Assembly and machine shops lift the same awkward parts hundreds of times a shift. A chain hoist is too slow and jerky for placing them, and lifting by hand injures people. They need an electronic rope balancer: a rail-hung lifting aid that carries the weight while the load follows a light push of the operator's hand. It must also float, so that the load itself can be guided.

The maker builds and machines handling equipment, makes 500 of these a year and sells them through dealers. Dealers' technicians must be able to change the rope with the unit on its rail. The maker has no welders.

The load must stay put if the power fails. An emergency stop must be within reach of the operating hand. EN 14238 and EN ISO 13850 apply.

The unit hangs from a crane trolley by two M12 cross bolts, 220 mm apart, in 18.5 mm eyes up to 25 mm wide. Two smaller trolleys have pitches of 172 and 148 mm.

| Need | Target or limit |
|---|---|
| Load on the hook | 125 kg |
| Stroke | at least 2,500 mm |
| Speed | at least 20 m/min with 80 kg, 17 m/min with 125 kg |
| Duty | continuous at 60 kg, 40% at 125 kg |
| Hand force to raise or lower | at most 20 N |
| Trolley bolts to hook seat, raised | at most 950 mm |
| Unit at the rail, length × width × height | at most 520 × 400 × 480 mm |
| Total mass | at most 50 kg |
| Turning the load | one turn either way |
| Supply | 230 V single-phase, at most 620 W |
| Protection | IP54 |
| Works cost | at most €3,000 |
| Tooling, in all | at most €50,000 |

**Design reasoning**

**What the rope and motor must do**

Everything below the rope adds about 6.4 kg, so the rope carries (125 + 6.4) × 9.81 = 1,290 N. At 17 m/min that is 365 W of lifting. From 620 W at the wall, the whole chain must be at least 59% efficient. Power, not strength, governs the drive.

**Falls, rope lead and drive**

| Choice | Option | Result |
|---|---|---|
| Falls | One | No block and less height, but 1,290 N in the rope, 70 N m on a 108 mm drum, and a loaded rope that tries to untwist and turn the head |
| | **Two** | 645 N a fall and 35 N m; the spread falls steady the head |
| Rope lead | Fixed drum | For 2,500 mm of stroke the rope wanders 34 mm either side over a 173 mm free length: 11°. For 4° it needs 485 mm, which with drum and sheave is longer than the unit may be |
| | **Drum that travels along its shaft** | The rope always leaves in the sheave's plane |
| Drive | Motor in line with the drum | 212 mm of motor plus 174 mm of drum and travel for 2,500 mm of stroke is 386 mm; two 14 mm bearings alone take it past the width limit |
| | Worm gear | At about 70% it leaves some 14 m/min at 125 kg, and it resists being driven back, which float needs |
| | **Belt and spur gears, motor below** | About 94%, and can be driven back |

**A bracket that takes the rope load itself**

The upper sheave and rope anchor sit between two 5 mm steel cheeks, which also hold the trolley bolts. The lifted load therefore bypasses the body. The body carries its own weight and one fall's pull at the drum. The feet are bent and bolted, since there are no welders.

The falls are centred 65 mm ahead of the body's front edge. The bolts stand 94 mm ahead of that edge and 126 mm behind it, so both bear down. The anchor has a spherical seat and follows 15° of swing. The motor sits 17 mm behind the drum's axis so that the rear fall clears it at that angle.

Two more holes, 46 mm ahead of the edge and 102 mm behind it, serve the smaller trolleys: 46 and 126 make 172 mm, 46 and 102 make 148 mm. With the rear bolt kept at 126 for the 148 mm pitch, the load would hang 43 mm ahead of the front bolt, and the proof load would lift the rear one with at least 100 N. The body weighs about 34.4 kg bare and 38.6 kg with rope, leads and board parts; its centre is estimated at 113 mm behind the edge bare and 120 mm complete. At 148 mm this leaves:

- Proof load, rear bolt: (34.4 × 159 − 163 × 19) × 9.81 / 148 = 157 N down.
- Empty hook, front bolt: (6.4 × 167 − 38.6 × 18) × 9.81 / 148 = 25 N down.

**Torque from motor to drum**

- Reduction: 90/20 by belt and 90/18 by gears give 22.5 to 1.
- Motor: 35 / 22.5 / 0.94 = 1.65 N m, against 1.8 N m rated.
- Speed: 2,985 rpm gives 796°/s at the drum and 375 mm/s at the hook.
- Gear teeth: 35 N m / 67.5 mm = 519 N. On module 1.5 and 16 mm of face, the pinion's root sees about 70 MPa.
- Ball spline: rated 105 N m, against 35 N m in use and 64 N m at the drive's peak.
- Drum bearings (6204): below 1 kN each at 125 kg, even if rope and gear forces add directly.
- Brake: 22 N m on the countershaft is 110 N m at the drum. It sits after the belt, so it can still hold the load if the belt breaks; a tooth sensor at the drum gear shows the break.

The cost aim settles two choices here: a brushed DC motor and a stock 20-tooth pulley.

**A drum that feeds itself**

The groove advances 4.6 mm a turn. Two ridges on a guide roller run in the empty groove and push the drum along by that much. The stroke takes 16.5 turns and 76 mm of travel. Three turns stay on the drum at the bottom.

A plunger switch stops overtravel at the top, and a proximity switch does so at the bottom. A 120 mm hatch in the centre body's back wall reaches the rope clamp.

**A head that weighs and listens**

A stem bolted into the block carries the head on a thrust bearing. Four M6 screws pass through the roof and load cell into a steel core below, so the extruded shell carries no payload in tension. The cell's hub lands on this core in an overload.

The 16 mm load rod hangs from the cell. Its smallest section, the M12 thread of 84 mm², sees about 15 MPa from the load, besides the nut's preload. The grip slides ±2 mm on the rod in two ball bushes, outside the load path. One caged spring centres it: 1.08 N/mm × 8 mm gives 8.6 N to leave neutral, and 10.8 N at full travel. The grip's own weight adds about 4 N upward. Below it, a clamp with two M8 pinch bolts and a screwed cup carry the hook on a second thrust bearing.

**Materials and processes at 500 a year**

| Pieces | Material | Process, and what it asks |
|---|---|---|
| Centre body, head shell, heat sink | 6063-T6 | Extruded and sawn; bosses and rails run the full length |
| Side plates | 6061-T6, 8 mm | Laser-cut blanks, seats milled in one set-up |
| Bearing housings | 6061-T6 | Turned, drilled in a jig |
| Side covers | ABS | Vacuum formed; 3° draft, rounded rims |
| Head frames | ABS | Injection moulded; one mould serves both ends |
| Bracket cheeks, band, cable shelf | S235 | Laser cut, bent, powder coated |
| Rear case, head panels | 5052-H32 | Laser cut and bent |
| Drum, belt wheel | 7075-T6 | Turned; grooves and gaps cut |
| Pinion; drum gear | 16MnCr5; C45 | Hobbed, hardened, bores ground |
| Countershaft, guide roller, stem, load rod | 42CrMo4 | Turned; running seats ground on all but the stem |
| Upper; lower sheave | Acetal; C45 | Turned |
| Spacers and bushes | 11SMnPb30 | Turned from bar, zinc plated |
| Grip | 6061-T6 | Turned, bush seats reamed in one pass |
| Block cheeks | S355 | Laser cut, powder coated |
| Tool clamp, hook cup, load core | C45 | Turned, threaded, plated |

The tooling limit settles the covers: vacuum forming needs only simple moulds, where injection would need two large ones. The mass limit settles the plates: in 8 mm steel the pair would add about 7 kg and take the unit past 50 kg.

Motor, brake, belt, ball spline, load cell, power supply, switches and hook are bought.

**Leads**

Mains enter the rear case through a gland and pass a fused filter to a 48 V supply, which the right plate cools. The power board sits behind a heat sink on the left plate. A coiled cable round both falls carries supply, data and stop loop to the head. It takes two turns either way, so no slip ring is needed.

**Building and servicing**

1. Fit housings, shafts, drum and roller to the right plate; add the centre body on its dowels and close it with the left plate.
2. Fit the power unit, gears, brake, motor and belt, then the rear case.
3. Bolt on the bracket; build and hang the head; add hook and covers.

The rope goes in after the bracket, plain end first, and is clamped through the hatch, for which the rear case comes off again. To change it, the technician holds the override button and runs the drum past its lower limit until the clamp can be reached, then switches off the mains and takes off the rear case and the hatch plug. Gears are reached under the left cover, belt and brake under the right.

**Check against the brief**

| Target | Verdict |
|---|---|
| 125 kg | The motor gives 1.8 N m for the 1.65 asked. Strength isn't shown yet: rope, bracket, block, shafts, keys and hook clamp must be worked out at their weakest sections; proof test at 125% to be done |
| Stroke | Met: 2,800 mm |
| Speed | To be tested: 22.5 m/min with 80 kg; 19.5 m/min with 125 kg, at an estimated 68% overall |
| Duty | To be tested; 60 kg asks 0.83 N m of the motor |
| Hand force | About 15 N upward, the worse way, before the drag of the bellows and the ball bushes' seals; this and the grip's return to neutral are to be tested |
| Trolley bolts to hook seat | Met: 842 mm |
| Size | Met: 470 × 350 × 430 mm |
| Mass | Met: 45 kg |
| Turning | Met: two turns either way |
| Supply | 230 V met; the 620 W limit is held by the controller, to be tested |
| IP54 | Missed for the whole unit: only the rear compartment is sealed for it. The head has a 1 mm gap round the grip's neck, facing down, because a wiper would drag on the grip. A soft bellows from head to grip must close it and the slots for the grip's pin, clear of the hand sensor's view. Together with the bushes' seals it may drag by no more than 3 N, since the spring has only 8.6 − 4 = 4.6 N to lift the grip back to neutral; motor and tooth sensor are bought to IP54, and the brake must be too, which may cost more |
| Trolleys | Eyes met: 18 mm spacers in a 28 mm gap. 220 and 172 mm met; 148 mm met by calculation with the proof load and with an empty hook, but open with a slack rope; to be tested, also during a rope change: see below |
| Load held on power failure | Met by calculation: the brake holds 110 N m against 35; to be tested |
| Float | Provided for by the load cell and a button on the head; to be tested |
| Emergency stop, standards | Stop button on the head, about 170 mm above the middle of the grip's free length and so within the operating hand's reach. The panel behind it is grey and must become yellow for EN ISO 13850; conformity to be tested |
| Rope change on the rail | Provided for; to be tested |
| No welding | Met |
| Works cost, tooling | Not costed. Extrusions, formed covers, the shared mould and the brushed motor serve them |

Weak spots:
- At the 148 mm pitch the body's centre lies up to 18 mm behind the rear bolt. While block and head are off for a rope change, the front bolt therefore lifts with up to 38.6 × 18 × 9.81 / 148 = 46 N. The same happens when the head is set down and the rope goes slack. The bolt stays in its eye, but whether the trolley then keeps its wheels down on the rail must be worked out from its weight and wheelbase, and tested. If it doesn't, it needs a hold-down roller under the rail.
- The upper sheave is only 18 rope diameters across, so rope life needs a test.
- The brake can't catch a failed gear or rope. Rope, gears, keys and spline must therefore be shown to have the safety factors asked of hoists, and the rope must be inspected and changed at intervals set from its life test.
- Paid right out and wound two turns tighter, the coiled cable goes oval on the falls. Its wear there must be tested before release, and the coil made wider if the sheath chafes through.

The model below has neither the head's bellows, nor a brake to IP54, nor a yellow panel behind the stop button yet; these, the proof of strength, the rope's life test, and the other tests and the costing still open above hold up its release.

design.py (build123d, millimetres) builds the pieces and their assembly, and ends with product, the parts list, where each made piece names the folder of its shop programs. Its other words: bodies: what moves as one, the first standing still; joins: how the copies of a body hold; joints: a tree, each at 0 in the pose drawn; holds_by: the pair that keeps a setting, or hand, or load; stops: copies that meet at the end of a range; couples: gears, screws, belts and cables; followers: pushed along until they touch; springs: their two ends; cables: drawn only; order: each copy with the way it comes from, and how far; show: about six seconds of the product at work; stands: false if it is held, hung or bolted down; mounted: what a wall, door or bench holds; bends: pressed aside as the other moves; in_place: wound, tied or threaded where it sits; carries: the load of its use; yearly: how many are made in a year; spec: the ratings, loads, sizes and flows of such a product; drives: what moves each axis; tools: tool points with their payload. Part 1 of 4:

FILE: design.py
"""Rail-mounted electronic rope balancer, 125 kg: body, rope, block, control head, sensing grip and hook."""

import functools
import math

from build123d import *

UP, DOWN = (Align.CENTER, Align.CENTER, Align.MIN), (Align.CENTER, Align.CENTER, Align.MAX)
PITCH = {3: 0.5, 4: 0.7, 5: 0.8, 6: 1, 8: 1.25, 10: 1.5, 12: 1.75, 16: 1.5}
CLEAR = {3: 3.4, 4: 4.5, 5: 5.5, 6: 6.6, 8: 9, 10: 11, 12: 13}
KEYS = {4: (4, 2.5, 1.8), 5: (5, 3, 2.3), 6: (6, 3.5, 2.8)}  # DIN 6885 by width: height, depth in the shaft, in the hub
B6204, B6202, B6001, B608 = (20, 47, 14), (15, 35, 11), (12, 28, 8), (8, 22, 7)
T51104, T51100 = (20, 35, 10), (10, 24, 9)
TIGHT, SLIP, RUN = 0.01, 0.02, 0.08  # on the shaft: bearing seat, keyed hub, running fit
SEAT = 0.015  # in the housing: a standing outer ring slides, H7
LEAD = 0.5  # lead-in chamfer


def polar(radius, angle, about=(0, 0)):
    return (about[0] + radius * math.cos(math.radians(angle)), about[1] + radius * math.sin(math.radians(angle)))


def heading(start, end):
    return math.degrees(math.atan2(end[1] - start[1], end[0] - start[0]))


def bolt_circle(diameter, count, first, about=(0, 0)):
    return [polar(diameter / 2, first + k * 360 / count, about) for k in range(count)]


# Body: y runs back from its front edge, z up from its lower edge
HALF, PLATE_T = 115, 8
OUTER = HALF + PLATE_T
HEIGHT, DEPTH, LEG, NOTCH_Z, NOTCH_R, CORNER, CORNER_R = 384, 335, 170, 153, 45, 18, 12
COVER_DEPTH = {-1: 42, 1: 62}  # left, right
PILLAR_L = {-1: 30, 1: 50}
COVER_WALL, COVER_DRAFT, COVER_EDGE, POCKET_D, POCKET_SLOPE, POCKET_FOOT, POCKET_RIM = 2.6, 3, 8, 18, 15, 3, 3.6
COVER_GAP = 0.3  # between its rim and the plate
COVER_SCREWS = {-1: [(13, 314), (13, 28), (166, 314), (157, 28)]}
COVER_SCREWS[1] = COVER_SCREWS[-1][:3] + [(160, 122), (322, 268)]
SINK_AT, SINK_W, SINK_L, SINK_BASE, SINK_H, SINK_FINS, FIN_T = (248, 267), 116, 196, 12, 40, 12, 2.6
WINDOW_GAP, WINDOW_R = 3, 8
SINK_OPENING = (100, 172)
FIN_PITCH = (SINK_W - FIN_T) / (SINK_FINS - 1)
SINK_SCREWS, SINK_GRIP, SINK_SPOT = [(y * FIN_PITCH, z) for y in (-5, 5) for z in (-92, 92)], 9, 7.5  # between the outer fins
SINK_MIDDLE, SINK_MIDDLE_SPOT = [(0, z) for z in (-55, 0, 55)], 14  # three screws down its middle hold the power board
SINK_SEAL, SINK_GROOVE, SINK_CORD = (108, 180, 12), (2.5, 1.6), 2  # the O-ring's way and its groove

# Centre body, an extrusion along x
FRONT, BACK, FLOOR, WALL = 30, 182, 161, 4
FRONT_LINES, LINE_W, LINE_DEEP, STRIP_Z, STRIP_PROUD = (323, 260, 252, 232, 220), 3, 0.8, (168, 200), 2
PORTS, PORT_BOSS = [(y, z) for y in (FRONT + 9, BACK - 9) for z in (FLOOR + 9, HEIGHT - 9)], 14
FRONT_RIB, TOP_PAD, LIP_L, LIP_T = (338, 8), (16, 12), 16, 12  # lower edge and thickness; width and thickness
BACK_RIBS, BACK_RIB = ((FLOOR, 187), (213, 224)), 12  # from and to, and thickness: they take the resistor's screws
HATCH_AT, HATCH_D = (-20, 286), 120  # takes a hand with its key, to change the rope
DOWELS, DOWEL, DOWEL_HOLE = [(114, 378), (176, 218)], (5, 16), 9  # they put the two plates' bearings in line
DOWEL_SLOT = (DOWEL[0] + 1, DOWEL[0] + SLIP)  # in each plate the lower dowel lies in a slot that points at the upper one
PLUG_Z, PLUG_XS, PLUG_HOLE, PLUG_D = 187, (-64, 22, 58), 16, 23
FLOOR_HOLES, BACK_HOLES, GROMMET_HOLE = [(-12, 70), (70, 150)], [(-75, 200), (-35, 200)], 16
TIES, TIE_HOLE, TIE_LOOP, TIE_H = [(-30, 112), (12, 150)], 6, 10, 8  # they hold the leads down on the floor
CASE_T, CASE_R, CASE_BACK, CASE_TOP = 2, 4, DEPTH - 3, HEIGHT - 2
CASE_SCREWS, CASE_TAP, MAINS_AT, STUD_AT = [(x, BACK + 9) for x in (-85, 85)], 7.5, (0, 280), (40, 355)
OVERRIDE_AT = (-45, 305)
FOAM_W, FOAM_T, FOAM_GAP = 5, 3, 2  # the case's seal lies on the lips and on a ledge of each side plate
SEAL_LOW, SEAL_BACK, SEAL_TOP, SEAL_FRONT = FLOOR + CASE_T + FOAM_GAP, CASE_BACK - CASE_T - FOAM_GAP, CASE_TOP - CASE_T - FOAM_GAP, BACK + LIP_L

# Drive: motor, HTD 5M belt 20 to 90, brake, spur gears 18 to 90, drum
AXIS_Y, COUNTER_Z, BELT_CENTRES = 96, 205, 152.2
MOTOR_Y = 113  # the rear fall clears the motor at 15 degrees of swing
MODULE, PINION_TEETH, GEAR_TEETH, BACKLASH = 1.5, 18, 90, 0.06
BELT_PITCH, PULLEY_TEETH, WHEEL_TEETH, BELT_W, BELT_BACK, BELT_X = 5, 20, 90, 15, 1.7, 132.5
BELT_UNDER, GAP_R, GAP_DEEP, TIP_R = 0.57, 1.55, 2.06, 0.57  # HTD 5M to ISO 13050: tips under the pitch line; radius and depth of a gap; radius of its corners
DRUM_Z, MOTOR_Z = COUNTER_Z + MODULE * (PINION_TEETH + GEAR_TEETH) / 2, COUNTER_Z - math.sqrt(BELT_CENTRES ** 2 - (MOTOR_Y - AXIS_Y) ** 2)
DRUM_AT, COUNTER_AT, MOTOR_AT = (AXIS_Y, DRUM_Z), (AXIS_Y, COUNTER_Z), (MOTOR_Y, MOTOR_Z)
MOTOR_D, MOTOR_L = 104, 212
MOTOR_SPIGOT, MOTOR_CIRCLE, MOTOR_SHAFT, MOTOR_END = 70, 85, 14, OUTER + 30  # flange and shaft IEC 71 B14
MOTOR_SCREWS, MOTOR_SINK = bolt_circle(MOTOR_CIRCLE, 4, 45), 13.6  # for ISO 10642 M6
MOTOR_NOTCH, MOUNT_T, TENSION = (44, 110, 20), 6, 2  # the right plate's corner gives way to the motor: front, top and radius
MOUNT_SCREWS = [(32, 30), (32, 80), (76, 121), (130, 121)]  # clear of the belt
PULLEY_W, PULLEY_FLANGE, PULLEY_HUB = 20.5, (36, 1), (23, 26)  # stock pulley 20-5M-15; hub: diameter, end
PULLEY_X = BELT_X - (PULLEY_W - BELT_W) / 2
BRAKE_D, BRAKE_L, BRAKE_CIRCLE, BRAKE_HOLE, CABLE_HOLE = 120, 26, 108, (111, 154), 10  # its lead leaves at the back, away from the belt
BRAKE_SCREWS = bolt_circle(BRAKE_CIRCLE, 3, 270, COUNTER_AT)
WHEEL_X, WHEEL_CUP, WHEEL_ROOM, WHEEL_WEB, WHEEL_HUB = 130, 21, 128, 6, (34, 40)  # hub: diameter, end
PINION_X, PINION_W, PINION_BORE = 126, 18, 12
GEAR_X, GEAR_W, GEAR_BORE, GEAR_HUB, GEAR_HOLES = 127, 16, 18, (38, 26), (24, 82, 6)  # holes: size, circle, count
WASHER_D, WASHER_T, END_TAP = 22, 4, 14
SEAT_END, HOUSING_FLANGE_T, HOUSING_L = 5, 5, 7.8  # outward from the plate's inner face
FLOAT = {-1: 0, 1: 1.5}  # behind each right-hand bearing a wave spring takes up the sawn length of the centre body
DRUM_HOUSING, COUNTER_HOUSING = (B6204, 56, 76, 66), (B6202, 43, 64, 53)  # bearing, spigot, flange, screw circle
SHAFT_D, COUNTER_D = 25, 19
GEAR_KEY = (6, 22, -GEAR_X - GEAR_HUB[1] / 2, GEAR_BORE)  # width, length, middle, seat
COUNTER_KEYS = [(5, 45, 146, MOTOR_SHAFT), (4, 14, -PINION_X - PINION_W / 2, PINION_BORE)]
MOTOR_KEY = (5, 20, MOTOR_END - 12, MOTOR_SHAFT)

# The drum rolls along a ball spline, led by the guide roller, so that the rope always leaves at x = 0
ROPE, DRUM_R, GROOVE_R, GROOVE_DEEP, GROOVE_LEAD, GROOVE_START = 4, 54, 2.15, 1.6, 4.6, 4.3
DRUM_L, DRUM_X, DRUM_CUP, NUT_FLOOR, DRUM_ROOM, ROPE_NOTCH = 114, -87, 14, 92, 92, (24, 7)
SPLINE_NUT, SPLINE_FLANGE, SPLINE_SCREWS, SPLINE_GRIP = (40, 71), (62, 9), bolt_circle(51, 4, 45), 3.6  # flanged ball spline nut, size 25
DRUM_ROOT = DRUM_R - ROPE / 2
CLAMP_AT, ROPE_CLAMP, CLAMP_SCREWS, CLAMP_GROOVE = 30, (26, 30, 8), (-7.5, 7.5), 3  # a quarter turn from the notch; its shallow groove squeezes the rope
ROLLER_D, ROLLER_OFF, ROLLER_ANGLE, RIDGE_R, RIDGE_ROOT = 20, 66.5, 45, 1.9, 1
ROLLER_AT = polar(ROLLER_OFF, ROLLER_ANGLE, DRUM_AT)
SENSOR, SENSOR_SCREWS, SPEED_AT, SPEED_HOLE = (18, 28, 17), (-9, 9), (AXIS_Y + 79, DRUM_Z), (168, 250)
LIMIT_XS, LIMIT_L, LIMIT_GAP = (56, 100), 50, 1.5  # the drum's right end comes to the first in mid stroke, and to the second, the final limit, with over two turns left
LIMIT_Y = AXIS_Y + DRUM_ROOT + GROOVE_DEEP + LIMIT_GAP
TOP_ANGLE, TOP_OFF, TOP_SWITCH, TOP_EARS, TOP_HOLES = 330, 50, (22, 16, 14), (40, 16, 3), (-16, 16)  # upper final limit; the rope's notch is elsewhere when it is pressed
TOP_AT, PLUNGER, PLUNGER_TRAVEL = polar(TOP_OFF, TOP_ANGLE, DRUM_AT), (6, 20), 4  # the drum's left face trips it 27 above the stroke, with 57 left to the upper sheave
STROKE, RISE = 2800, 290
LIFT_RATIO = math.pi * DRUM_R / 360  # two falls: mm at the hook for a degree of the drum

# Power unit
BOARD_T, POWER_BOARD, POWER_LIFT, STANDOFF_HOLE = 1.6, (94, 166), 5, 4.3
THERMAL_PAD, PAD_AT = (50, 28, POWER_LIFT + 1), (10, -31)  # squeezed under the bridge
POWER_HOLES = [(x, y) for x in (-42, 42) for y in (-78, 78)]
POWER_PLUGS = {"supply": (-25, -74), "motor": (26, -73), "resistor": (0, -74), "head": (-24, 77), "encoder": (-3.2, 77), "sensors": (16, 77), "bottom": (30, 77),
               "top": (41, 65), "override": (29, 65), "brake": (40.8, 53), "heat": (-42, 56)}
PEG_AT, PEG_HOLE = (30.8, -69.5), 1.8  # keys the motor's socket
RESISTOR_AT, RESISTOR_HOLES, RESISTOR_TAP = (48, 200), [(x, z) for x in (-29, 29) for z in (-18.5, 18.5)], 8
SUPPLY_AT, SUPPLY, SUPPLY_HOLES, SUPPLY_TAP = (268, 243), (102, 152, 45), [(y, z) for y in (-40, 40) for z in (-65, 65)], 8  # the right plate cools it
FILTER_AT, FILTER_HOLES, EARTH_AT = (262, 345), (-30, 30), (312, 364)

# Bracket
CHEEK_T, CHEEK_GAP, CHEEK_BEND, CHEEK_TOP, NOSE, CHIN, TAIL = 5, 28, 5, (430, 424), -116, -127, 140
CHEEK_OUT = CHEEK_GAP / 2 + CHEEK_T
TAB_Z, TAB_BACK, ANCHOR_EDGE, FOOT_OUT, FOOT_RELIEF = 307, -44, 321, 50, 6
FOOT_BOLTS = [(39, 50), (39, 114)]
TROLLEY_Z, TROLLEY_YS, SPARE_YS, TROLLEY_SPACER = 412, (-94, 126), (-46, 102), 18  # M12 bolts for a light-crane trolley; the body's weight lies between them, but at the pitch of 148 up to 18 behind the rear one
SHEAVE_AT, SHEAVE_R, SHEAVE_W, SHEAVE_DEEP, SHEAVE_FLARE = (-74, 325), 36, 14, 6, 20
KEEPER_AT = (-120, 324)
BAND_T, BAND_R, BAND_Y, BAND_Z, BAND_H, BAND_BEND, BAND_NOTCH = 3, 64, -71, 329, 40, 3, (7, 8)
EAR_Z, EAR_H, EAR_OUT, EAR_SCREW = 354, 16, 92, 82
SHELF_T, SHELF_X, SHELF_Z, SHELF_TOP, SHELF_Y, SHELF_SCREW = 2, (-60, -24), 330, 367, -55, -30
SHELF_CUT = (-33, 12)  # its corner gives way to the anchor's nut

# Rope falls, block and coiled cable; the block hangs turned by TWIST, since the anchor lies beside the sheave's plane
BLOCK_R, BLOCK_Z, ANCHOR_Z, ANCHOR_L = 45, -157, 333, 48
ANCHOR_EYE, ANCHOR_BALL = (23, 5), (16, 12)  # diameter and width
TWIST = math.degrees(math.asin((CHEEK_GAP - ANCHOR_BALL[1]) / 2 / (2 * BLOCK_R)))
FALL = (0, SHEAVE_AT[0] - SHEAVE_R)
PLUMB, ANCHOR_AT = polar(BLOCK_R, 90 + TWIST, FALL), polar(2 * BLOCK_R, 90 + TWIST, FALL)
BLOCK_T, BLOCK_GAP, BLOCK_W, BLOCK_TOP, BLOCK_LOW, BLOCK_CUT = 4, 16, 100, 68, -72, (24, 30)
BLOCK_BOLT, STEM_BOLT, AXLE_END, AXLE_COLLAR, BLOCK_SPACER = 56, -60, 10, 16, 12
COIL_R, COIL_D, COIL_ANGLE, COIL_ASIDE = 57.5, 8, 155, 11  # its free turns hang a little to the right of the falls
COIL_ZS = (281, 219, 156, 100, 48, 3, -39, -75, -107, -135, -160, -180, -192, *[-200.5 - 8.5 * k for k in range(7)], -270)  # at each turn
COIL_TOP, COIL_ENTRY = polar(COIL_R, COIL_ANGLE, (PLUMB[0] + COIL_ASIDE, PLUMB[1])), (-48, 356)

# Head: u along its extrusion, v across, z up with its zero at the top of its frames; below the crank both ends stand further in
HEAD_Z, HEAD_W, HEAD_H, HEAD_R = -296, 64, 130, 7
CRANK, CRANK_ZS, CRANK_R = 19, (-72, -92), 6
CRANK_ANGLE = math.degrees(math.atan2(CRANK, CRANK_ZS[0] - CRANK_ZS[1]))
SHELL_L, SHELL_IN, SHELL_T, ROOF_T, PORT_V, PORT_IN, HEAD_PORT = 142, 3.5, 3, 5, 50, 15, 9
SKIRT, RIM, LEDGE, FRAME_WALL, FRAME_DRAFT, RECESS_IN, WINDOW_IN, PANEL_T = 18, 12, 3, 3, 0.6, 9, 20, 2
FRAME_SEAL = (2.5, 10.2)
HEAD_SCREWS = [(s * PORT_V, z, u) for z, u in ((-PORT_IN, 0), (PORT_IN - HEAD_H, -CRANK)) for s in (-1, 1)]
SHELL_TOP, SHELL_LOW, SHELL_W = -SHELL_IN, SHELL_IN - HEAD_H, HEAD_W - SHELL_IN
CAP_Z, CAP_D, CAP_HOLE, CAP_SCREWS, RESET_Z, RESET_D = -45, 35, 24, (-21, 21), -90, 8
STOP_AT, FLOAT_AT, DISPLAY_AT, DISPLAY = (-29, -43), (20, -58), (20, -32), (40, 20)
TOP_PLATE, TOP_SCREWS = (72, 116, 4), [(u, v) for u in (-21, 21) for v in (-52, 52)]
SWIVEL_D, SWIVEL_H, SWIVEL_FLAT, SWIVEL_ROOM, BUSH_D, SWIVEL_SINK, SWIVEL_SPOT = 100, 24, -27, 14, 23, 7, 11
SWIVEL_Z, SWIVEL_SCREWS = SHELL_TOP + TOP_PLATE[2], bolt_circle(50, 4, 45)
STEM_HEAD, STEM_EYE, STEM_FLAT, STEM_BORE = (32, 7), 10, 24, 10.2
PLUG_U, PLUG_W, PLUG_V, PLUG_H, PLUG_SCREWS, PLUG_CABLE, PLUG_WAY = -40, 24, (-37, 24), 37, (-43, 37), 25, 12
CELL, CELL_HUB, CELL_ROOM, CELL_GAP, ROOF_HOLE = (64, 25), 30, 8, 0.5, 27  # the hub lies under the room for its nut, and a gap above the core
CORE_T, CORE_HOLE = 10, 25
CELL_TOP = SHELL_TOP - ROOF_T
CELL_LOW = CELL_TOP - CELL[1]
COLLAR, COLLAR_SINK, COLLAR_SCREWS = (39, 66, 18), (6.5, 5), [(10, v) for v in (-24, 24)]  # bore, outside and height, under the head
HAND_U, HAND_SENSOR = -26, (8, 30)  # it looks down beside the grip
HEAD_BOARD, HEAD_BOARD_Z, BOARD_SLOT = (103, 90), -120, 33  # the slot lets the board slide out past the grip
HEAD_PLUGS = {"coil": (-40, -22), "cell": (-32, 36), "reset": (-2, -35), "stop": (28, -31.8), "float": (22, 32), "display": (44, 22), "service": (44, -20), "hand": (-14, 36)}

# Load rod, sensing grip, tool clamp and hook, in the head's z
ROD_D, ROD_TOP, ROD_END = 16, -4, -318  # tool terminal 16 h7
ROD_COLLAR, ROD_SHOULDER, ROD_ROOT, ROD_THREAD_L, TOMMY = 24, -57, 3, 16, (5, -49)  # a bar through the collar holds and clocks the rod while its nut is tightened
CAGE_Z, SPRING_SEAT, SPRING_L, SPRING = -282, (16.5, 27.4, 1.5), 15, (20, 1.3, 4, 23)  # outside, wire, coils, free: 9 N hold the grip in neutral, 11 N at full speed
CAGE_TOP = CAGE_Z + SPRING_L + 2 * SPRING_SEAT[2]
CLIP_T, CLIP_SEAT, ROD_CLIP, GRIP_CLIP = 1.2, 1.3, (15.4, 18.9), (25.3, 28.8)  # snap rings SW 16 and SB 28, inside and outside
GRIP_TOP, NECK_D, NECK_END, GRIP_D, SEAM_Z, GRIP_FLANGE, GRIP_END, GRIP_ROOM = -105, 30, -130, 36, -162, (68, 7), -286, 28
PIN_Z, PIN_D, GRIP_TRAVEL, MAGNET_Z, MAGNET_HOLE = -141, 4, 2, -117.3, (6.1, 3.5)  # at rest the magnet is level with the Hall sensor
GRIP_BUSH, BUSH_ZS, NECK_BORE = (24, 30), (-150, -229), 18  # linear ball bushes KH1630, and their upper ends
CLAMP_TOP, CLAMP_D, CLAMP_FLATS, CLAMP_WAIST, CLAMP_END, CLAMP_TURN = -294, 50, 32, -314, -322, -45
PINCH_Z, PINCH_OFF, PINCH_R, SLIT, CUP_THREAD, CUP_THREAD_L, CUP_END, CUP_TIP, CUP_FLOOR, NUT_ROOM = -304, 10.5, 4.2, 1.5, 30, 15, -353, 27, 6, 21
LOCK_Z, LOCK_SPOT = -326, (5, 20.3)  # a set screw in the thread's relief keeps the cup from unscrewing
HOOK_TURN, HOOK_SHANK, HOOK_PIN = -16, 32, (2.5, 16)  # the nut's pin is driven through the set screw's hole
LATCH_AT, LATCH_L, LATCH_ANGLE = (19, -8), 27, -74.7  # shut, its tip lies on the inside of the nose
HOOK = [  # inner edge x, z; outer edge x, z; thickness
    (11, -1, -11, -1, 22), (9, -10, -14, -7, 21), (1, -25, -25, -15, 19), (-11, -39, -38, -30, 20), (-18, -55, -48, -55, 22), (-14, -66, -37, -86, 23),
    (-3, -71, -5, -100, 23), (9, -66, 24, -85, 20), (16, -55, 34, -61, 16), (22, -43, 36, -46, 12), (28, -33, 38, -36, 9), (33, -26, 39, -29, 5)]
HOOK_SECTION = [(1, 0), (0.75, 0.8), (0, 0.95), (-0.75, 0.65), (-1, 0), (-0.75, -0.65), (0, -0.95), (0.75, -0.8)]
BODY_Z = 749  # the body's lower edge above the bottom of the hook

EXIT_ANGLE = math.degrees(math.atan2(SHEAVE_AT[1] - DRUM_Z, SHEAVE_AT[0] - AXIS_Y) - math.acos((DRUM_R - SHEAVE_R) / math.dist(SHEAVE_AT, DRUM_AT)))
EXIT = polar(DRUM_R, EXIT_ANGLE, DRUM_AT)
ROPE_HOLE_Z = round(EXIT[1] + (EXIT[0] - FRONT - WALL) / math.tan(math.radians(EXIT_ANGLE)))
RIDGE_XS = [round(GROOVE_LEAD * (turn + (ROLLER_ANGLE - EXIT_ANGLE) / 360), 1) for turn in (1, 3)]


# ---------------------------------------------------------------- sketches and features

def rounded(points, plane=Plane.XY):
    """A polygon through (x, y) or (x, y, corner radius)."""
    area = sum(a[0] * b[1] - a[1] * b[0] for a, b in zip(points, points[1:] + points[:1]))
    with BuildSketch() as sketch:
        with BuildLine():
            Polyline([p[:2] for p in points][::1 if area > 0 else -1], close=True)
        make_face()
        for p in points:
            if len(p) > 2 and p[2] > 0:
                fillet(sketch.vertices().sort_by_distance((*p[:2], 0))[0], p[2])
    return plane * sketch.face()


def inset(points, by):
    """The same anticlockwise outline, moved inward."""
    moved = []
    for a, p, b in zip(points[-1:] + points[:-1], points, points[1:] + points[:1]):
        into, out = (Vector(p[:2]) - Vector(a[:2])).normalized(), (Vector(b[:2]) - Vector(p[:2])).normalized()
        corner = Vector(p[:2]) + Vector(-into.Y - out.Y, into.X + out.X) * (by / (1 + into.dot(out)))
        moved.append((corner.X, corner.Y, max(p[2] - math.copysign(1, into.cross(out).Z) * by, 1.5)))
    return moved


def section(points):
    """Half the section of a round piece: (diameter, z) or (diameter, z, corner radius)."""
    return rounded([(p[0] / 2, *p[1:]) for p in points], Plane.XZ)


def stepped(steps, start):
    """Outline of a shaft from (diameter, end) steps, with a lead-in on every outer corner."""
    points, sizes = [], [0] + [d for d, _ in steps] + [0]
    for k, (d, end) in enumerate(steps):
        first, last = min(LEAD, (d - sizes[k]) / 5), min(LEAD, (d - sizes[k + 2]) / 5)
        points += [(d - 2 * first, start), (d, start + first)] if first > 0 else [(d, start)]
        points += [(d, end - last), (d - 2 * last, end)] if last > 0 else [(d, end)]
        start = end
    return points


def bored(bore, start, end):
    """The way back through a bore, with a lead-in at both mouths."""
    return [(bore + 2 * LEAD, end), (bore, end - LEAD), (bore, start + LEAD), (bore + 2 * LEAD, start)]


def solid(outline):
    return [(0, outline[0][1]), *outline, (0, outline[-1][1])]


def toothed(module, teeth, tip, backlash):
    """Involute teeth of 20 degrees, the first on +X."""
    pitch = module * teeth / 2
    base, root = pitch * math.cos(math.radians(20)), pitch - 1.25 * module
    involute = lambda r: math.tan(math.acos(min(base / r, 1))) - math.acos(min(base / r, 1))
    half = lambda r: math.degrees((math.pi * module / 2 - backlash) / (2 * pitch) + involute(pitch) - involute(r))
    foot = max(base, root)
    radii = (foot, (2 * foot + tip) / 3, tip)
    with BuildSketch() as sketch:
        with BuildLine():
            for k in range(teeth):
                turn = k * 360 / teeth
                for side in (-1, 1):
                    ThreePointArc([polar(r, turn + side * half(r)) for r in radii])
                    if foot > root:
                        Line(polar(root, turn + side * half(foot)), polar(foot, turn + side * half(foot)))
                RadiusArc(polar(tip, turn - half(tip)), polar(tip, turn + half(tip)), -tip)
                RadiusArc(polar(root, turn + half(foot)), polar(root, turn + 360 / teeth - half(foot)), -root)
        make_face()
    return sketch.sketch


def pilot(size, depth):
    """How deep a blind thread is drilled."""
    return depth + math.ceil(4 * PITCH[size]) / 2


def drill(places, diameter, depth):
    with Locations(*places):
        Cylinder(diameter / 2, depth, align=DOWN, mode=Mode.SUBTRACT)


def tap(places, size, depth):
    drill(places, size, depth)
    drill(places, round(size - PITCH[size], 1), pilot(size, depth))


def on(plane, points):
    return [Location(plane) * Pos(p) for p in points]


def facing(origin, way):
    """A place whose z axis points the given way."""
    return Location(Plane(origin, x_dir=(0, 0, 1) if way[0] else (1, 0, 0), z_dir=way))


def keyway(bore, width):
    Box(bore / 2 + KEYS[round(width)][2], width, 400, align=(Align.MIN, Align.CENTER, Align.CENTER), mode=Mode.SUBTRACT)


def key_outline(width, length, middle, seat, tight=0):
    with BuildSketch(Plane((seat / 2 - KEYS[width][1], 0, middle), x_dir=(0, 0, 1), z_dir=(1, 0, 0))) as sketch:
        SlotOverall(length, width - tight)
    return sketch.sketch


def revolved(points):
    with BuildPart() as part:
        revolve(section(points), Axis.Z)
    return part.part


# ---------------------------------------------------------------- body

SIDE = [(0, HEIGHT, CORNER_R), (0, CORNER, CORNER_R), (CORNER, 0, CORNER_R), (LEG - CORNER, 0, CORNER_R), (LEG, CORNER, CORNER_R),
        (LEG, NOTCH_Z, NOTCH_R), (DEPTH, NOTCH_Z, CORNER_R), (DEPTH, HEIGHT, CORNER_R)]


def beside(centre, points):
    return [(centre[0] + p[0], centre[1] + p[1]) for p in points]


def sided(side, points):
    """Points of the body's side view, as seen from outside on that side."""
    return [(side * p[0], *p[1:]) for p in points]


TOP_FIXING = [polar(along, TOP_ANGLE + 90, TOP_AT) for along in TOP_HOLES]
PLATE_SEATS = [(DRUM_HOUSING[1], DRUM_AT, PLATE_T), (COUNTER_HOUSING[1], COUNTER_AT, PLATE_T), (B608[1] + SEAT, ROLLER_AT, B608[2])]  # diameter, centre, depth


def plate_holes(side):
    """Through holes of a side plate: (diameter, tapped, centres)."""
    threads = COVER_SCREWS[side] + bolt_circle(DRUM_HOUSING[3], 4, 45, DRUM_AT) + bolt_circle(COUNTER_HOUSING[3], 4, 45, COUNTER_AT)
    if side < 0:
        return [(CLEAR[6], False, PORTS), (CABLE_HOLE, False, [SPEED_HOLE]), (5, True, threads), (4, True, beside(SINK_AT, SINK_SCREWS)),
                (3, True, beside(SPEED_AT, [(0, z) for z in SENSOR_SCREWS]) + TOP_FIXING)]
    return [(CLEAR[6], False, PORTS), (CABLE_HOLE, False, [BRAKE_HOLE]), (CLEAR[4], False, beside(SUPPLY_AT, SUPPLY_HOLES)), (6, True, MOUNT_SCREWS),
            (5, True, threads + BRAKE_SCREWS), (4, True, beside(FILTER_AT, [(y, 0) for y in FILTER_HOLES]) + [EARTH_AT])]


def plate_outline(side):
    seen = lambda *points: sided(-side, points)
    front, top, radius = MOTOR_NOTCH
    with BuildSketch() as outline:
        add(rounded(seen(*SIDE)))
        if side < 0:
            with Locations(seen(SINK_AT)):
                RectangleRounded(*SINK_OPENING, WINDOW_R, mode=Mode.SUBTRACT)
        else:
            add(rounded(seen((front, -1), (DEPTH, -1), (DEPTH, top), (front, top, radius))), mode=Mode.SUBTRACT)
            for corner in seen((front, 0), (LEG, top)):
                fillet(outline.vertices().sort_by_distance((*corner, 0))[0], 3)
    return outline.sketch


SEAL_WAY = [(SEAL_BACK, SEAL_TOP, CASE_R - FOAM_GAP), (SEAL_BACK, SEAL_LOW, CASE_R - FOAM_GAP)]
REBATE = [(y, z, 3.5) for y, z in ((BACK - 4, SEAL_LOW), (BACK - 4, SEAL_LOW - 8), (DEPTH + 3, SEAL_LOW - 8), (DEPTH + 3, HEIGHT + 4), (BACK - 4, HEIGHT + 4), (BACK - 4, SEAL_TOP))] + SEAL_WAY


def side_plate(side):
    """Lies with its inner face up, at z = 0."""
    seen = lambda *points: sided(-side, points)
    with BuildPart() as plate:
        extrude(plate_outline(side), -PLATE_T)
        extrude(rounded(seen(*REBATE)), -FOAM_W, mode=Mode.SUBTRACT)  # for the rear case
        for diameter, centre, depth in PLATE_SEATS:
            with Locations(seen(centre)):
                CounterSinkHole(diameter / 2, diameter / 2 + LEAD, depth, counter_sink_angle=90)
        drill(seen(ROLLER_AT), B608[1] - 4, PLATE_T)
        upper, lower = seen(*DOWELS)
        drill([upper], DOWEL[0], PLATE_T)
        with BuildSketch():
            with Locations(lower):
                SlotOverall(*DOWEL_SLOT, rotation=heading(lower, upper))
        extrude(amount=-PLATE_T, mode=Mode.SUBTRACT)
        for diameter, _, centres in plate_holes(side):
            drill(seen(*centres), diameter, PLATE_T)
    return plate.part


def make_left_plate():
    return side_plate(-1)


def make_right_plate():
    return side_plate(1)


def pocket(radius, foot, outward):
    """The hollow round a cover screw; beside an edge it runs out through the side."""
    with BuildPart() as hollow:
        with BuildSketch():
            with Locations((outward * POCKET_D / 2, 0)):
                SlotCenterToCenter(POCKET_D, 2 * radius) if outward else Circle(radius)
        extrude(amount=15, taper=-POCKET_SLOPE)
        fillet(hollow.faces().sort_by(Axis.Z)[0].edges(), foot)
    return hollow.part


def cover_form(side, wall, skirt=0):
    """The cover's outside, or with a wall its inside; a skirt carries it on below the rim."""
    top, floor = COVER_DEPTH[side] - wall, PILLAR_L[side] + COVER_WALL - wall
    radius = POCKET_D / 2 + wall * math.tan(math.radians(45 - POCKET_SLOPE / 2))
    outline = sided(side, inset(SIDE, wall - skirt * math.tan(math.radians(COVER_DRAFT))))
    with BuildPart() as form:
        extrude(rounded(outline, Plane.XY.offset(-skirt)), top + skirt, taper=COVER_DRAFT)
        fillet(form.faces().sort_by(Axis.Z)[-1].edges(), COVER_EDGE - wall)
        for y, z in COVER_SCREWS[side]:
            outward = -1 if y < POCKET_D else 1 if (DEPTH if z > NOTCH_Z else LEG) - y < POCKET_D else 0
            with Locations(Pos(side * y, z, floor)):
                add(pocket(radius, POCKET_FOOT + wall, side * outward), mode=Mode.SUBTRACT)
            fillet(form.edges(Select.NEW), POCKET_RIM - wall)
    return form.part


def cover(side):
    with BuildPart() as shell:
        add(cover_form(side, 0, -COVER_GAP))
        add(cover_form(side, COVER_WALL, 1), mode=Mode.SUBTRACT)
        drill(on(Plane.XY.offset(PILLAR_L[side] + COVER_WALL), sided(side, COVER_SCREWS[side])), CLEAR[6], COVER_WALL)
        if side < 0:
            with BuildSketch(Plane.XY.offset(COVER_DEPTH[side])):
                with Locations(sided(side, [SINK_AT])):
                    RectangleRounded(SINK_W + 2 * WINDOW_GAP, SINK_L + 2 * WINDOW_GAP, WINDOW_R)
            extrude(amount=-2 * COVER_WALL, mode=Mode.SUBTRACT)
    return shell.part


def make_left_cover():
    return cover(-1)


def make_right_cover():
    return cover(1)


def centre_section():
    with BuildSketch() as room:
        add(rounded([(FRONT + WALL, FLOOR + WALL), (BACK - WALL, FLOOR + WALL), (BACK - WALL, HEIGHT - WALL), (FRONT + WALL, HEIGHT - WALL)]))
        with Locations(PORTS):
            Rectangle(PORT_BOSS, PORT_BOSS, mode=Mode.SUBTRACT)
        with Locations((FRONT, FRONT_RIB[0])):
            Rectangle(FRONT_RIB[1], HEIGHT - FRONT_RIB[0], align=Align.MIN, mode=Mode.SUBTRACT)
        with Locations([(y, HEIGHT) for _, y in FOOT_BOLTS]):
            Rectangle(*TOP_PAD, align=(Align.CENTER, Align.MAX), mode=Mode.SUBTRACT)
        for low, high in BACK_RIBS:
            with Locations((BACK, low)):
                Rectangle(BACK_RIB, high - low, align=(Align.MAX, Align.MIN), mode=Mode.SUBTRACT)
        fillet(room.vertices(), 1.5)
    with BuildSketch() as profile:
        with Locations((FRONT, FLOOR)):
            Rectangle(BACK - FRONT, HEIGHT - FLOOR, align=Align.MIN)
        with Locations((FRONT - STRIP_PROUD, STRIP_Z[0])):
            Rectangle(STRIP_PROUD, STRIP_Z[1] - STRIP_Z[0], align=Align.MIN)
        with Locations((BACK, FLOOR + CASE_T), (BACK, CASE_TOP - CASE_T - LIP_T)):
            Rectangle(LIP_L, LIP_T, align=Align.MIN)
        with Locations((BACK, SEAL_LOW), (BACK, CASE_TOP - CASE_T - LIP_T)):
            Rectangle(LIP_L + FOAM_W + 1, LIP_T - FOAM_GAP, align=Align.MIN)
        fillet(profile.vertices(), 0.6)
        with Locations([(FRONT + LINE_DEEP - LINE_W / 2, z) for z in FRONT_LINES]):
            Circle(LINE_W / 2, mode=Mode.SUBTRACT)
        add(room.sketch, mode=Mode.SUBTRACT)
    return Plane.YZ * profile.sketch


FRONT_TAPS = [(-EAR_SCREW, EAR_Z), (EAR_SCREW, EAR_Z), (SHELF_SCREW, COIL_ENTRY[1])]
PORT_TAP, ROPE_HOLE, GLAND_HOLE = 16, 10, 16.5


def make_centre_body():
    front = lambda points, y=FRONT: on(Plane.XZ.offset(-y), points)
    with BuildPart() as body:
        extrude(centre_section(), HALF, both=True)
        for side in (-1, 1):
            tap([facing((side * HALF, *p), (side, 0, 0)) for p in PORTS], 6, PORT_TAP)
            drill([facing((side * HALF, *p), (side, 0, 0)) for p in DOWELS], DOWEL[0], DOWEL_HOLE)
        drill(front([(x, PLUG_Z) for x in PLUG_XS], FRONT - STRIP_PROUD), PLUG_HOLE, WALL + STRIP_PROUD)
        drill(front([(0, ROPE_HOLE_Z)]), ROPE_HOLE, FRONT_RIB[1])
        drill(front([COIL_ENTRY]), 16, FRONT_RIB[1])
        drill(front(FRONT_TAPS), 5, FRONT_RIB[1])
        drill(front(BACK_HOLES, BACK - WALL), GROMMET_HOLE, WALL)
        drill(front([COIL_ENTRY], BACK - WALL), 16, WALL)
        drill([(side * x, y, HEIGHT) for x, y in FOOT_BOLTS for side in (-1, 1)], 8, TOP_PAD[1])
        drill([(*p, FLOOR + WALL) for p in FLOOR_HOLES], GROMMET_HOLE, WALL)
        drill([(*p, FLOOR + WALL) for p in TIES], TIE_HOLE, WALL)
        tap([facing((*p, z), (0, 0, way)) for p in CASE_SCREWS for z, way in ((CASE_TOP - CASE_T, 1), (FLOOR + CASE_T, -1))], 4, CASE_TAP)
        drill(front([HATCH_AT], BACK - WALL), HATCH_D, WALL)
        drill(front([(x, DRUM_Z) for x in LIMIT_XS], BACK - WALL), 12, WALL)
        tap([facing((x, BACK, z), (0, 1, 0)) for x, z in beside(RESISTOR_AT, RESISTOR_HOLES)], 4, RESISTOR_TAP)
    return body.part


CASE_FRONT, CASE_HALF, OVERRIDE_HOLE = BACK + 1, HALF + FOAM_W - 0.6, RESET_D + 0.3


def make_rear_case():
    with BuildPart() as case:
        extrude(rounded([(CASE_FRONT, FLOOR), (CASE_BACK, FLOOR, CASE_R + CASE_T), (CASE_BACK, CASE_TOP, CASE_R + CASE_T), (CASE_FRONT, CASE_TOP),
                         (CASE_FRONT, CASE_TOP - CASE_T), (CASE_BACK - CASE_T, CASE_TOP - CASE_T, CASE_R), (CASE_BACK - CASE_T, FLOOR + CASE_T, CASE_R),
                         (CASE_FRONT, FLOOR + CASE_T)], Plane.YZ), CASE_HALF, both=True)
        drill([(*p, z) for p in CASE_SCREWS for z in (CASE_TOP, FLOOR + CASE_T)], CLEAR[5], CASE_T)
        drill([(*MAINS_AT, FLOOR + CASE_T)], GLAND_HOLE, CASE_T)
        drill([(*OVERRIDE_AT, FLOOR + CASE_T)], OVERRIDE_HOLE, CASE_T)
        drill(on(Plane.XZ.offset(CASE_T - CASE_BACK), [STUD_AT]), 4, CASE_T)
    return case.part


def sink_section():
    with BuildSketch(Plane.XZ) as profile:
        Rectangle(SINK_W, SINK_BASE, align=(Align.CENTER, Align.MAX))
        with GridLocations(FIN_PITCH, 0, SINK_FINS, 1):
            Rectangle(FIN_T, SINK_H, align=(Align.CENTER, Align.MAX))
        fillet(profile.vertices().filter_by_position(Axis.Y, -SINK_H, -1), 1)
    return profile.sketch


SINK_TAP = 7.5


def make_heat_sink():
    with BuildPart() as sink:
        extrude(sink_section(), SINK_L / 2, both=True)
        tap(POWER_HOLES, 3, SINK_TAP)
        for centres, size, spot in ((SINK_SCREWS, 4, SINK_SPOT), (SINK_MIDDLE, 3, SINK_MIDDLE_SPOT)):
            drill(centres, CLEAR[size], SINK_BASE)
            drill([(*p, -SINK_GRIP) for p in centres], spot, SINK_H)
        with BuildSketch():
            for side, mode in ((1, Mode.ADD), (-1, Mode.SUBTRACT)):
                RectangleRounded(*[size + side * SINK_GROOVE[0] for size in SINK_SEAL[:2]], SINK_SEAL[2] + side * SINK_GROOVE[0] / 2, mode=mode)
        extrude(amount=-SINK_GROOVE[1], mode=Mode.SUBTRACT)
    return sink.part


def make_power_board():
    with BuildPart() as board:
        with BuildSketch():
            RectangleRounded(*POWER_BOARD, 3)
            with Locations(POWER_HOLES):
                Circle(3.2 / 2, mode=Mode.SUBTRACT)
            with Locations(SINK_MIDDLE):
                Circle(STANDOFF_HOLE / 2, mode=Mode.SUBTRACT)
            with Locations(PEG_AT):
                Circle(PEG_HOLE / 2, mode=Mode.SUBTRACT)
        extrude(amount=BOARD_T)
    return board.part


# ---------------------------------------------------------------- drive

def housing_outline(bearing, spigot, flange, _):
    """Outside and inside, from the end that faces the drum."""
    start = SEAT_END - bearing[2]
    outside = stepped([(spigot, -HOUSING_FLANGE_T), (flange, 0), (spigot - 2 * SLIP, HOUSING_L)], start)
    return outside, [(bearing[1] + 2 * LEAD, start), (bearing[1] + SEAT, start + LEAD), (bearing[1] + SEAT, SEAT_END), (bearing[1] - 5, SEAT_END), (bearing[1] - 5, HOUSING_L)]


def housing(sizes):
    outside, inside = housing_outline(*sizes)
    with BuildPart() as part:
        revolve(section(outside + inside[::-1]), Axis.Z)
        drill(bolt_circle(sizes[3], 4, 45), CLEAR[5], HOUSING_FLANGE_T)
    return part.part


def make_drum_housing():
    return housing(DRUM_HOUSING)


def make_counter_housing():
    return housing(COUNTER_HOUSING)


DRUM_SHOULDER, COUNTER_SHOULDER = HALF + SEAT_END - B6204[2], HALF + SEAT_END - B6202[2]
DRUM_SHAFT = stepped([(GEAR_BORE - SLIP, 0.5 - GEAR_X), (B6204[0] + TIGHT, -DRUM_SHOULDER), (SHAFT_D, DRUM_SHOULDER - FLOAT[1]), (B6204[0] + TIGHT, HALF + SEAT_END - FLOAT[1])],
                     0.5 - GEAR_X - GEAR_HUB[1])
COUNTERSHAFT = stepped([(PINION_BORE - SLIP, -PINION_X), (B6202[0] + TIGHT, -COUNTER_SHOULDER), (COUNTER_D, COUNTER_SHOULDER - FLOAT[1]), (B6202[0] + TIGHT, HALF + SEAT_END - FLOAT[1] - 0.5),
                        (MOTOR_SHAFT - SLIP, WHEEL_X + WHEEL_HUB[1] - 0.5)], 0.5 - PINION_X - PINION_W)


def shaft(outline, keys, tapped_ends):
    with BuildPart() as part:
        revolve(section(solid(outline)), Axis.Z)
        for key in keys:
            extrude(key_outline(*key, SLIP), key[0], mode=Mode.SUBTRACT)
        tap([facing((0, 0, outline[end][1]), (0, 0, 1 if end else -1)) for end in tapped_ends], 5, END_TAP)
    return part.part


def make_countershaft():
    return shaft(COUNTERSHAFT, COUNTER_KEYS, [0, -1])


NUT_SEAT = (SPLINE_NUT[0] + 2 * SLIP, NUT_FLOOR - SPLINE_NUT[1] + SPLINE_FLANGE[1] - 1)  # diameter, end
DRUM_OUTSIDE = stepped([(2 * (DRUM_ROOT + GROOVE_DEEP), DRUM_L)], 0)
DRUM_INSIDE = [(DRUM_ROOM, DRUM_L), (DRUM_ROOM, NUT_FLOOR), (SPLINE_NUT[0] + 2 * LEAD, NUT_FLOOR), (NUT_SEAT[0], NUT_FLOOR - LEAD), NUT_SEAT, (SHAFT_D + 2, NUT_SEAT[1]),
               (SHAFT_D + 2, DRUM_CUP), (DRUM_ROOM, DRUM_CUP), (DRUM_ROOM, 0)]
DRUM_TAP = 11


def make_drum():
    with BuildPart() as turn:
        with BuildLine() as path:
            Helix(GROOVE_LEAD, GROOVE_LEAD, DRUM_ROOT + GROOVE_R)
        with BuildSketch(Plane.XZ):
            with Locations((DRUM_ROOT + GROOVE_R, 0)):
                Circle(GROOVE_R)
        sweep(path=path.line, is_frenet=True)
    with BuildPart() as drum:
        revolve(section(DRUM_OUTSIDE + DRUM_INSIDE), Axis.Z)
        tap([(*p, NUT_FLOOR) for p in SPLINE_SCREWS], 5, DRUM_TAP)
        tap([facing((0, -CLAMP_AT - y, DRUM_CUP), (0, 0, -1)) for y in CLAMP_SCREWS], 5, DRUM_TAP)
        with Locations((DRUM_ROOM / 2, 0, 0)):
            Box(30, *ROPE_NOTCH, align=UP, mode=Mode.SUBTRACT)
        for k in range(-2, int(DRUM_L / GROOVE_LEAD) + 1):
            add(Pos(0, 0, GROOVE_START + k * GROOVE_LEAD) * turn.part, mode=Mode.SUBTRACT, clean=False)
    return drum.part


def make_rope_clamp():
    with BuildPart() as clamp:
        Box(*ROPE_CLAMP, align=UP)
        with BuildSketch(Plane.XZ):
            SlotOverall(2 * CLAMP_GROOVE, ROPE, rotation=90)
        extrude(amount=ROPE_CLAMP[1], both=True, mode=Mode.SUBTRACT)
        drill([(x, 0, ROPE_CLAMP[2]) for x in CLAMP_SCREWS], CLEAR[5], ROPE_CLAMP[2])
    return clamp.part


RIDGE_D = 2 * (ROLLER_OFF - DRUM_R + RIDGE_R)
JOURNAL = B608[0] + TIGHT / 2
ROLLER_ENDS = stepped([(JOURNAL, -HALF), (11, 1 - HALF), (ROLLER_D, HALF - FLOAT[1] - 1), (11, HALF - FLOAT[1]), (JOURNAL, HALF - FLOAT[1] + B608[2])], -HALF - B608[2])


def make_guide_roller():
    """Its two ridges run in the drum's empty groove; its plain length keeps the wound rope in."""
    with BuildPart() as roller:
        revolve(section(solid(ROLLER_ENDS)), Axis.Z)
        with BuildSketch(Plane.XZ):
            with Locations([(RIDGE_D / 2 - 2 * RIDGE_R - 2, z) for z in RIDGE_XS]):
                SlotCenterToCenter(2 * RIDGE_R + 4, 2 * RIDGE_R)
        revolve(axis=Axis.Z)
        fillet([e for e in roller.edges().filter_by(GeomType.CIRCLE) if abs(2 * e.radius - ROLLER_D) < 0.01 and abs(e.center().Z) < HALF / 2], RIDGE_ROOT)
    return roller.part


def spur_gear(outside, bore, teeth, key):
    tip, width = outside[1]
    with BuildPart() as part:
        revolve(section(outside + bored(bore, 0, outside[-1][1])), Axis.Z)
        with BuildSketch():
            Circle(tip)
            add(toothed(MODULE, teeth, tip / 2 + 0.1, BACKLASH), mode=Mode.SUBTRACT)
        extrude(amount=width, mode=Mode.SUBTRACT)
        keyway(bore, key)
    return part.part


def blank(tip, width, hub=None):
    """A wheel's outside before its teeth are cut."""
    return [(tip, 0), (tip, width)] + ([(hub[0], width), (hub[0], hub[1] - LEAD), (hub[0] - 2 * LEAD, hub[1])] if hub else [])


PINION_TIP, GEAR_TIP = MODULE * (PINION_TEETH + 2), MODULE * (GEAR_TEETH + 2)
PULLEY_TIP, WHEEL_TIP = (round(BELT_PITCH * teeth / math.pi - 2 * BELT_UNDER, 1) for teeth in (PULLEY_TEETH, WHEEL_TEETH))
WHEEL_W = WHEEL_CUP + WHEEL_WEB
WHEEL_INSIDE = bored(MOTOR_SHAFT, WHEEL_CUP, WHEEL_HUB[1]) + [(WHEEL_ROOM, WHEEL_CUP), (WHEEL_ROOM, 0)]


def make_pinion():
    return spur_gear(blank(PINION_TIP, PINION_W), PINION_BORE, PINION_TEETH, COUNTER_KEYS[1][0])


def make_drum_gear():
    with BuildPart() as gear:
        add(spur_gear(blank(GEAR_TIP, GEAR_W, GEAR_HUB), GEAR_BORE, GEAR_TEETH, GEAR_KEY[0]))
        drill([(*p, GEAR_W) for p in bolt_circle(GEAR_HOLES[1], GEAR_HOLES[2], 30)], GEAR_HOLES[0], GEAR_W)
    return gear.part


def belt_gap(tip):
    """Half a gap on +X: its bottom, where the flank turns into the corner, and where that meets the tip circle."""
    middle, corner = tip / 2 - GAP_DEEP + GAP_R, tip / 2 - TIP_R
    angle = math.degrees(math.acos((middle ** 2 + corner ** 2 - (GAP_R + TIP_R) ** 2) / (2 * middle * corner)))
    x, y = polar(corner, angle)
    return (middle - GAP_R, 0), polar(GAP_R, math.degrees(math.atan2(y, x - middle)), (middle, 0)), polar(tip / 2, angle)


def pulley(outside, inside, teeth, key):
    tip, width = outside[1]
    bottom, flank, edge = belt_gap(tip)
    with BuildSketch() as gap:
        with BuildLine():
            RadiusArc(bottom, flank, GAP_R)
            RadiusArc(flank, edge, -TIP_R)
            Polyline(edge, (tip / 2 + 1, edge[1]), (tip / 2 + 1, 0))
            mirror(about=Plane.XZ)
        make_face()
    with BuildPart() as part:
        revolve(section(outside + inside), Axis.Z)
        with BuildSketch():
            with PolarLocations(0, teeth, 180 / teeth):
                add(gap.sketch)
        extrude(amount=width, mode=Mode.SUBTRACT)
        keyway(MOTOR_SHAFT, key)
    return part.part


def make_belt_wheel():  # for an HTD 5M belt; a cup that reaches over the brake
    return pulley(blank(WHEEL_TIP, WHEEL_W, WHEEL_HUB), WHEEL_INSIDE, WHEEL_TEETH, COUNTER_KEYS[0][0])


@functools.cache
def ring(bore, outside, length):
    with BuildPart() as part:
        with BuildSketch():
            Circle(outside / 2)
            Circle(bore / 2, mode=Mode.SUBTRACT)
        extrude(amount=length)
    return part.part


MOUNT = [(y, z, 5) for y, z in ((20, 6), (151, 6), (165, 20), (165, 104), (142, 132), (60, 132), (20, 92))]


def mount_outline():
    with BuildSketch() as outline:
        add(rounded(MOUNT))
        with Locations(MOTOR_AT):
            Circle(MOTOR_SPIGOT / 2 + 0.25, mode=Mode.SUBTRACT)
        with Locations(MOUNT_SCREWS):
            SlotCenterToCenter(2 * TENSION, CLEAR[6] + 0.4, rotation=90, mode=Mode.SUBTRACT)
    return outline.sketch


def make_motor_plate():
    """Carries the motor, and slides down on its slots to tension the belt."""
    with BuildPart() as plate:
        extrude(mount_outline(), MOUNT_T)
        with Locations([(*p, MOUNT_T) for p in beside(MOTOR_AT, MOTOR_SCREWS)]):
            CounterSinkHole(CLEAR[6] / 2, MOTOR_SINK / 2, counter_sink_angle=90)
    return plate.part


def make_end_washer():
    return ring(CLEAR[5], WASHER_D, WASHER_T)


# ---------------------------------------------------------------- bracket

FOOT_FRONT = FRONT - 2 + FOOT_RELIEF
CHEEK_ROOT = HEIGHT + CHEEK_BEND + CHEEK_T
CHEEK = [(TAIL, CHEEK_ROOT), (TAIL, CHEEK_TOP[1], 5), (NOSE, CHEEK_TOP[0], 5), (NOSE, BAND_Z + BAND_H - 5, 5), (CHIN, BAND_Z + BAND_H - 15, 5), (CHIN, TAB_Z, 4), (TAB_BACK, TAB_Z, 3),
         (TAB_BACK, ANCHOR_EDGE, 3), (0, ANCHOR_EDGE, 5), (FRONT - 2, ANCHOR_EDGE + 14, 3), (FRONT - 2, CHEEK_ROOT + 4, 2.5), (FOOT_FRONT, CHEEK_ROOT + 4, 2.5), (FOOT_FRONT, CHEEK_ROOT)]
CHEEK_HOLES = [(CLEAR[12], [(y, TROLLEY_Z) for y in TROLLEY_YS + SPARE_YS]), (8.4, [SHEAVE_AT, (ANCHOR_AT[1], ANCHOR_Z)]), (CLEAR[6], [KEEPER_AT])]

def make_right_cheek():
    inner = CHEEK_GAP / 2
    with BuildPart() as cheek:
        extrude(rounded(CHEEK, Plane.YZ.offset(inner)), CHEEK_T)
        with BuildSketch(Plane.XZ.offset(-FOOT_FRONT)):
            with Locations((CHEEK_OUT + CHEEK_BEND, CHEEK_ROOT)):
                Circle(CHEEK_BEND + CHEEK_T)
                Circle(CHEEK_BEND, mode=Mode.SUBTRACT)
                Rectangle(CHEEK_BEND + CHEEK_T, CHEEK_BEND + CHEEK_T, align=Align.MAX, mode=Mode.INTERSECT)
            with Locations((CHEEK_OUT + CHEEK_BEND, HEIGHT)):
                Rectangle(FOOT_OUT - CHEEK_OUT - CHEEK_BEND, CHEEK_T, align=Align.MIN)
        extrude(amount=FOOT_FRONT - TAIL)
        for diameter, centres in CHEEK_HOLES:
            drill(on(Plane.YZ.offset(CHEEK_OUT), centres), diameter, CHEEK_T)
        drill([(*p, HEIGHT + CHEEK_T) for p in FOOT_BOLTS], CLEAR[8], CHEEK_T)
    return cheek.part


def make_left_cheek():
    with BuildPart() as cheek:
        add(mirror(make_right_cheek(), Plane.YZ, mode=Mode.PRIVATE))
    return cheek.part


EAR_ROOT = FRONT - BAND_T - BAND_BEND


def make_band():
    inner = BAND_R - BAND_T
    with BuildPart() as band:
        with BuildSketch(Plane.XY.offset(BAND_Z)):
            with Locations((0, BAND_Y)):
                Circle(BAND_R)
                Circle(inner, mode=Mode.SUBTRACT)
                Rectangle(BAND_R, BAND_R, align=(Align.MIN, Align.MAX), mode=Mode.INTERSECT)
            with Locations((inner, BAND_Y)):
                Rectangle(BAND_T, EAR_ROOT - BAND_Y, align=Align.MIN)
        extrude(amount=BAND_H)
        with BuildSketch(Plane.XY.offset(EAR_Z)):
            with Locations((BAND_R + BAND_BEND, EAR_ROOT)):
                Circle(BAND_BEND + BAND_T)
                Circle(BAND_BEND, mode=Mode.SUBTRACT)
                Rectangle(BAND_BEND + BAND_T, BAND_BEND + BAND_T, align=(Align.MAX, Align.MIN), mode=Mode.INTERSECT)
            with Locations((BAND_R + BAND_BEND, FRONT - BAND_T)):
                Rectangle(EAR_OUT - BAND_R - BAND_BEND, BAND_T, align=Align.MIN)
        extrude(amount=EAR_H / 2, both=True)
        drill(on(Plane.XZ.offset(BAND_T - FRONT), [(EAR_SCREW, EAR_Z)]), CLEAR[5], BAND_T)
        mirror(about=Plane.YZ)
        with Locations((0, BAND_Y - BAND_R, BAND_Z)):
            Box(BAND_NOTCH[0], 4 * BAND_T, BAND_NOTCH[1], align=UP, mode=Mode.SUBTRACT)
    return band.part


def make_cable_shelf():
    with BuildPart() as shelf:
        extrude(rounded([(SHELF_Y, SHELF_Z), (FRONT, SHELF_Z, 2 * SHELF_T), (FRONT, SHELF_TOP), (FRONT - SHELF_T, SHELF_TOP), (FRONT - SHELF_T, SHELF_Z + SHELF_T, SHELF_T),
                         (SHELF_Y, SHELF_Z + SHELF_T)], Plane.YZ.offset(SHELF_X[0])), SHELF_X[1] - SHELF_X[0])
        with Locations((*SHELF_CUT, SHELF_Z)):
            Box(SHELF_X[1] - SHELF_X[0], FRONT - SHELF_Y, SHELF_T, align=(Align.MIN, Align.MAX, Align.MIN), mode=Mode.SUBTRACT)
        drill([(*COIL_TOP, SHELF_Z + SHELF_T)], GLAND_HOLE, SHELF_T)
        drill(on(Plane.XZ.offset(SHELF_T - FRONT), [COIL_ENTRY]), GLAND_HOLE, SHELF_T)
        drill(on(Plane.XZ.offset(SHELF_T - FRONT), FRONT_TAPS[2:]), CLEAR[5], SHELF_T)
    return shelf.part


CIRCLIP = (29.4, 1.2)  # DIN 472 for a bore of 28: groove, thickness
CIRCLIP_END = B6001[2] / 2 + CIRCLIP[1] + 0.1


def sheave_outline(radius, tight):
    """Rim and bore of a sheave for a rope line of that radius."""
    root, half = radius - ROPE / 2, SHEAVE_W / 2
    apex = root + GROOVE_R - GROOVE_R / math.sin(math.radians(SHEAVE_FLARE))
    mouth, rim = (root + SHEAVE_DEEP - apex) * math.tan(math.radians(SHEAVE_FLARE)), 2 * (root + SHEAVE_DEEP)
    outside = [(rim - 2 * LEAD, -half), (rim, LEAD - half), (rim, -mouth), (2 * apex, 0, GROOVE_R), (rim, mouth), (rim, half - LEAD), (rim - 2 * LEAD, half)]
    seat = B6001[1] - tight
    groove = [(seat, CIRCLIP_END), (CIRCLIP[0], CIRCLIP_END), (CIRCLIP[0], B6001[2] / 2), (seat, B6001[2] / 2)]
    return outside, [(seat + 2 * LEAD, half), (seat, half - LEAD), *groove, (seat, -B6001[2] / 2), (B6001[1] - 4, -B6001[2] / 2), (B6001[1] - 4, -half)]


UPPER_SHEAVE, LOWER_SHEAVE = sheave_outline(SHEAVE_R, 10 * TIGHT), sheave_outline(BLOCK_R, TIGHT)


def make_upper_sheave():
    return revolved(sum(UPPER_SHEAVE, []))


def make_lower_sheave():
    return revolved(sum(LOWER_SHEAVE, []))


SLEEVES = {  # bore, and the steps outside
    "trolley spacer": (12.5, [(TROLLEY_SPACER, CHEEK_GAP)]),
    "sheave bush": (8.2, [(AXLE_COLLAR, (CHEEK_GAP - B6001[2]) / 2), (B6001[0] - SLIP, CHEEK_GAP / 2 - 0.2)]),
    "anchor bush": (8.2, [(11, CHEEK_GAP - ANCHOR_BALL[1])]),  # clamps the anchor's ball to the left cheek
    "gear spacer": (B6204[0] + 0.2, [(26, GEAR_X - HALF - SEAT_END)]),  # the drum gear is clamped through it to the bearing's inner ring
    "pulley spacer": (MOTOR_SHAFT + 0.1, [(20, PULLEY_X - OUTER)]),
    "keeper spacer": (6.2, [(9, CHEEK_GAP)]),  # keeps a slack rope on the sheave
    "block spacer": (8.2, [(BLOCK_SPACER, BLOCK_GAP)]),
    "axle ring": (B6001[0] + 0.1, [(AXLE_COLLAR, (BLOCK_GAP - B6001[2]) / 2)])}


def sleeve(name):
    bore, steps = SLEEVES[name]
    return revolved(stepped(steps, 0) + [(bore, steps[-1][1]), (bore, 0)])


def make_trolley_spacer():
    return sleeve("trolley spacer")


def make_sheave_bush():
    return sleeve("sheave bush")


def make_keeper_spacer():
    return sleeve("keeper spacer")


def make_anchor_bush():
    return sleeve("anchor bush")


def make_gear_spacer():
    return sleeve("gear spacer")


def make_pulley_spacer():
    return sleeve("pulley spacer")


# ---------------------------------------------------------------- block

BLOCK = [(s * x, z, 6) for s in (1, -1) for x, z in [(BLOCK_W / 2 - BLOCK_CUT[0], BLOCK_LOW), (BLOCK_W / 2, BLOCK_LOW + BLOCK_CUT[1]),
                                                     (BLOCK_W / 2, BLOCK_TOP - BLOCK_CUT[1]), (BLOCK_W / 2 - BLOCK_CUT[0], BLOCK_TOP)][::s]]
BLOCK_HOLES = [(8.4, BLOCK_BOLT), (AXLE_END + 0.2, 0), (10.4, STEM_BOLT)]
AXLE_SEAT = B6001[0] - SLIP  # the standing ring slides on; only the turning ring is pressed
BLOCK_AXLE = stepped([(AXLE_END, -BLOCK_GAP / 2), (AXLE_COLLAR, -B6001[2] / 2), (AXLE_SEAT, BLOCK_GAP / 2 - 0.2), (AXLE_END, BLOCK_GAP / 2 + BLOCK_T)], -BLOCK_GAP / 2 - BLOCK_T)


def make_block_cheek():
    with BuildPart() as cheek:
        extrude(rounded(BLOCK), BLOCK_T)
        for diameter, z in BLOCK_HOLES:
            drill([(0, z, BLOCK_T)], diameter, BLOCK_T)
    return cheek.part


def make_block_axle():
    return revolved(solid(BLOCK_AXLE))
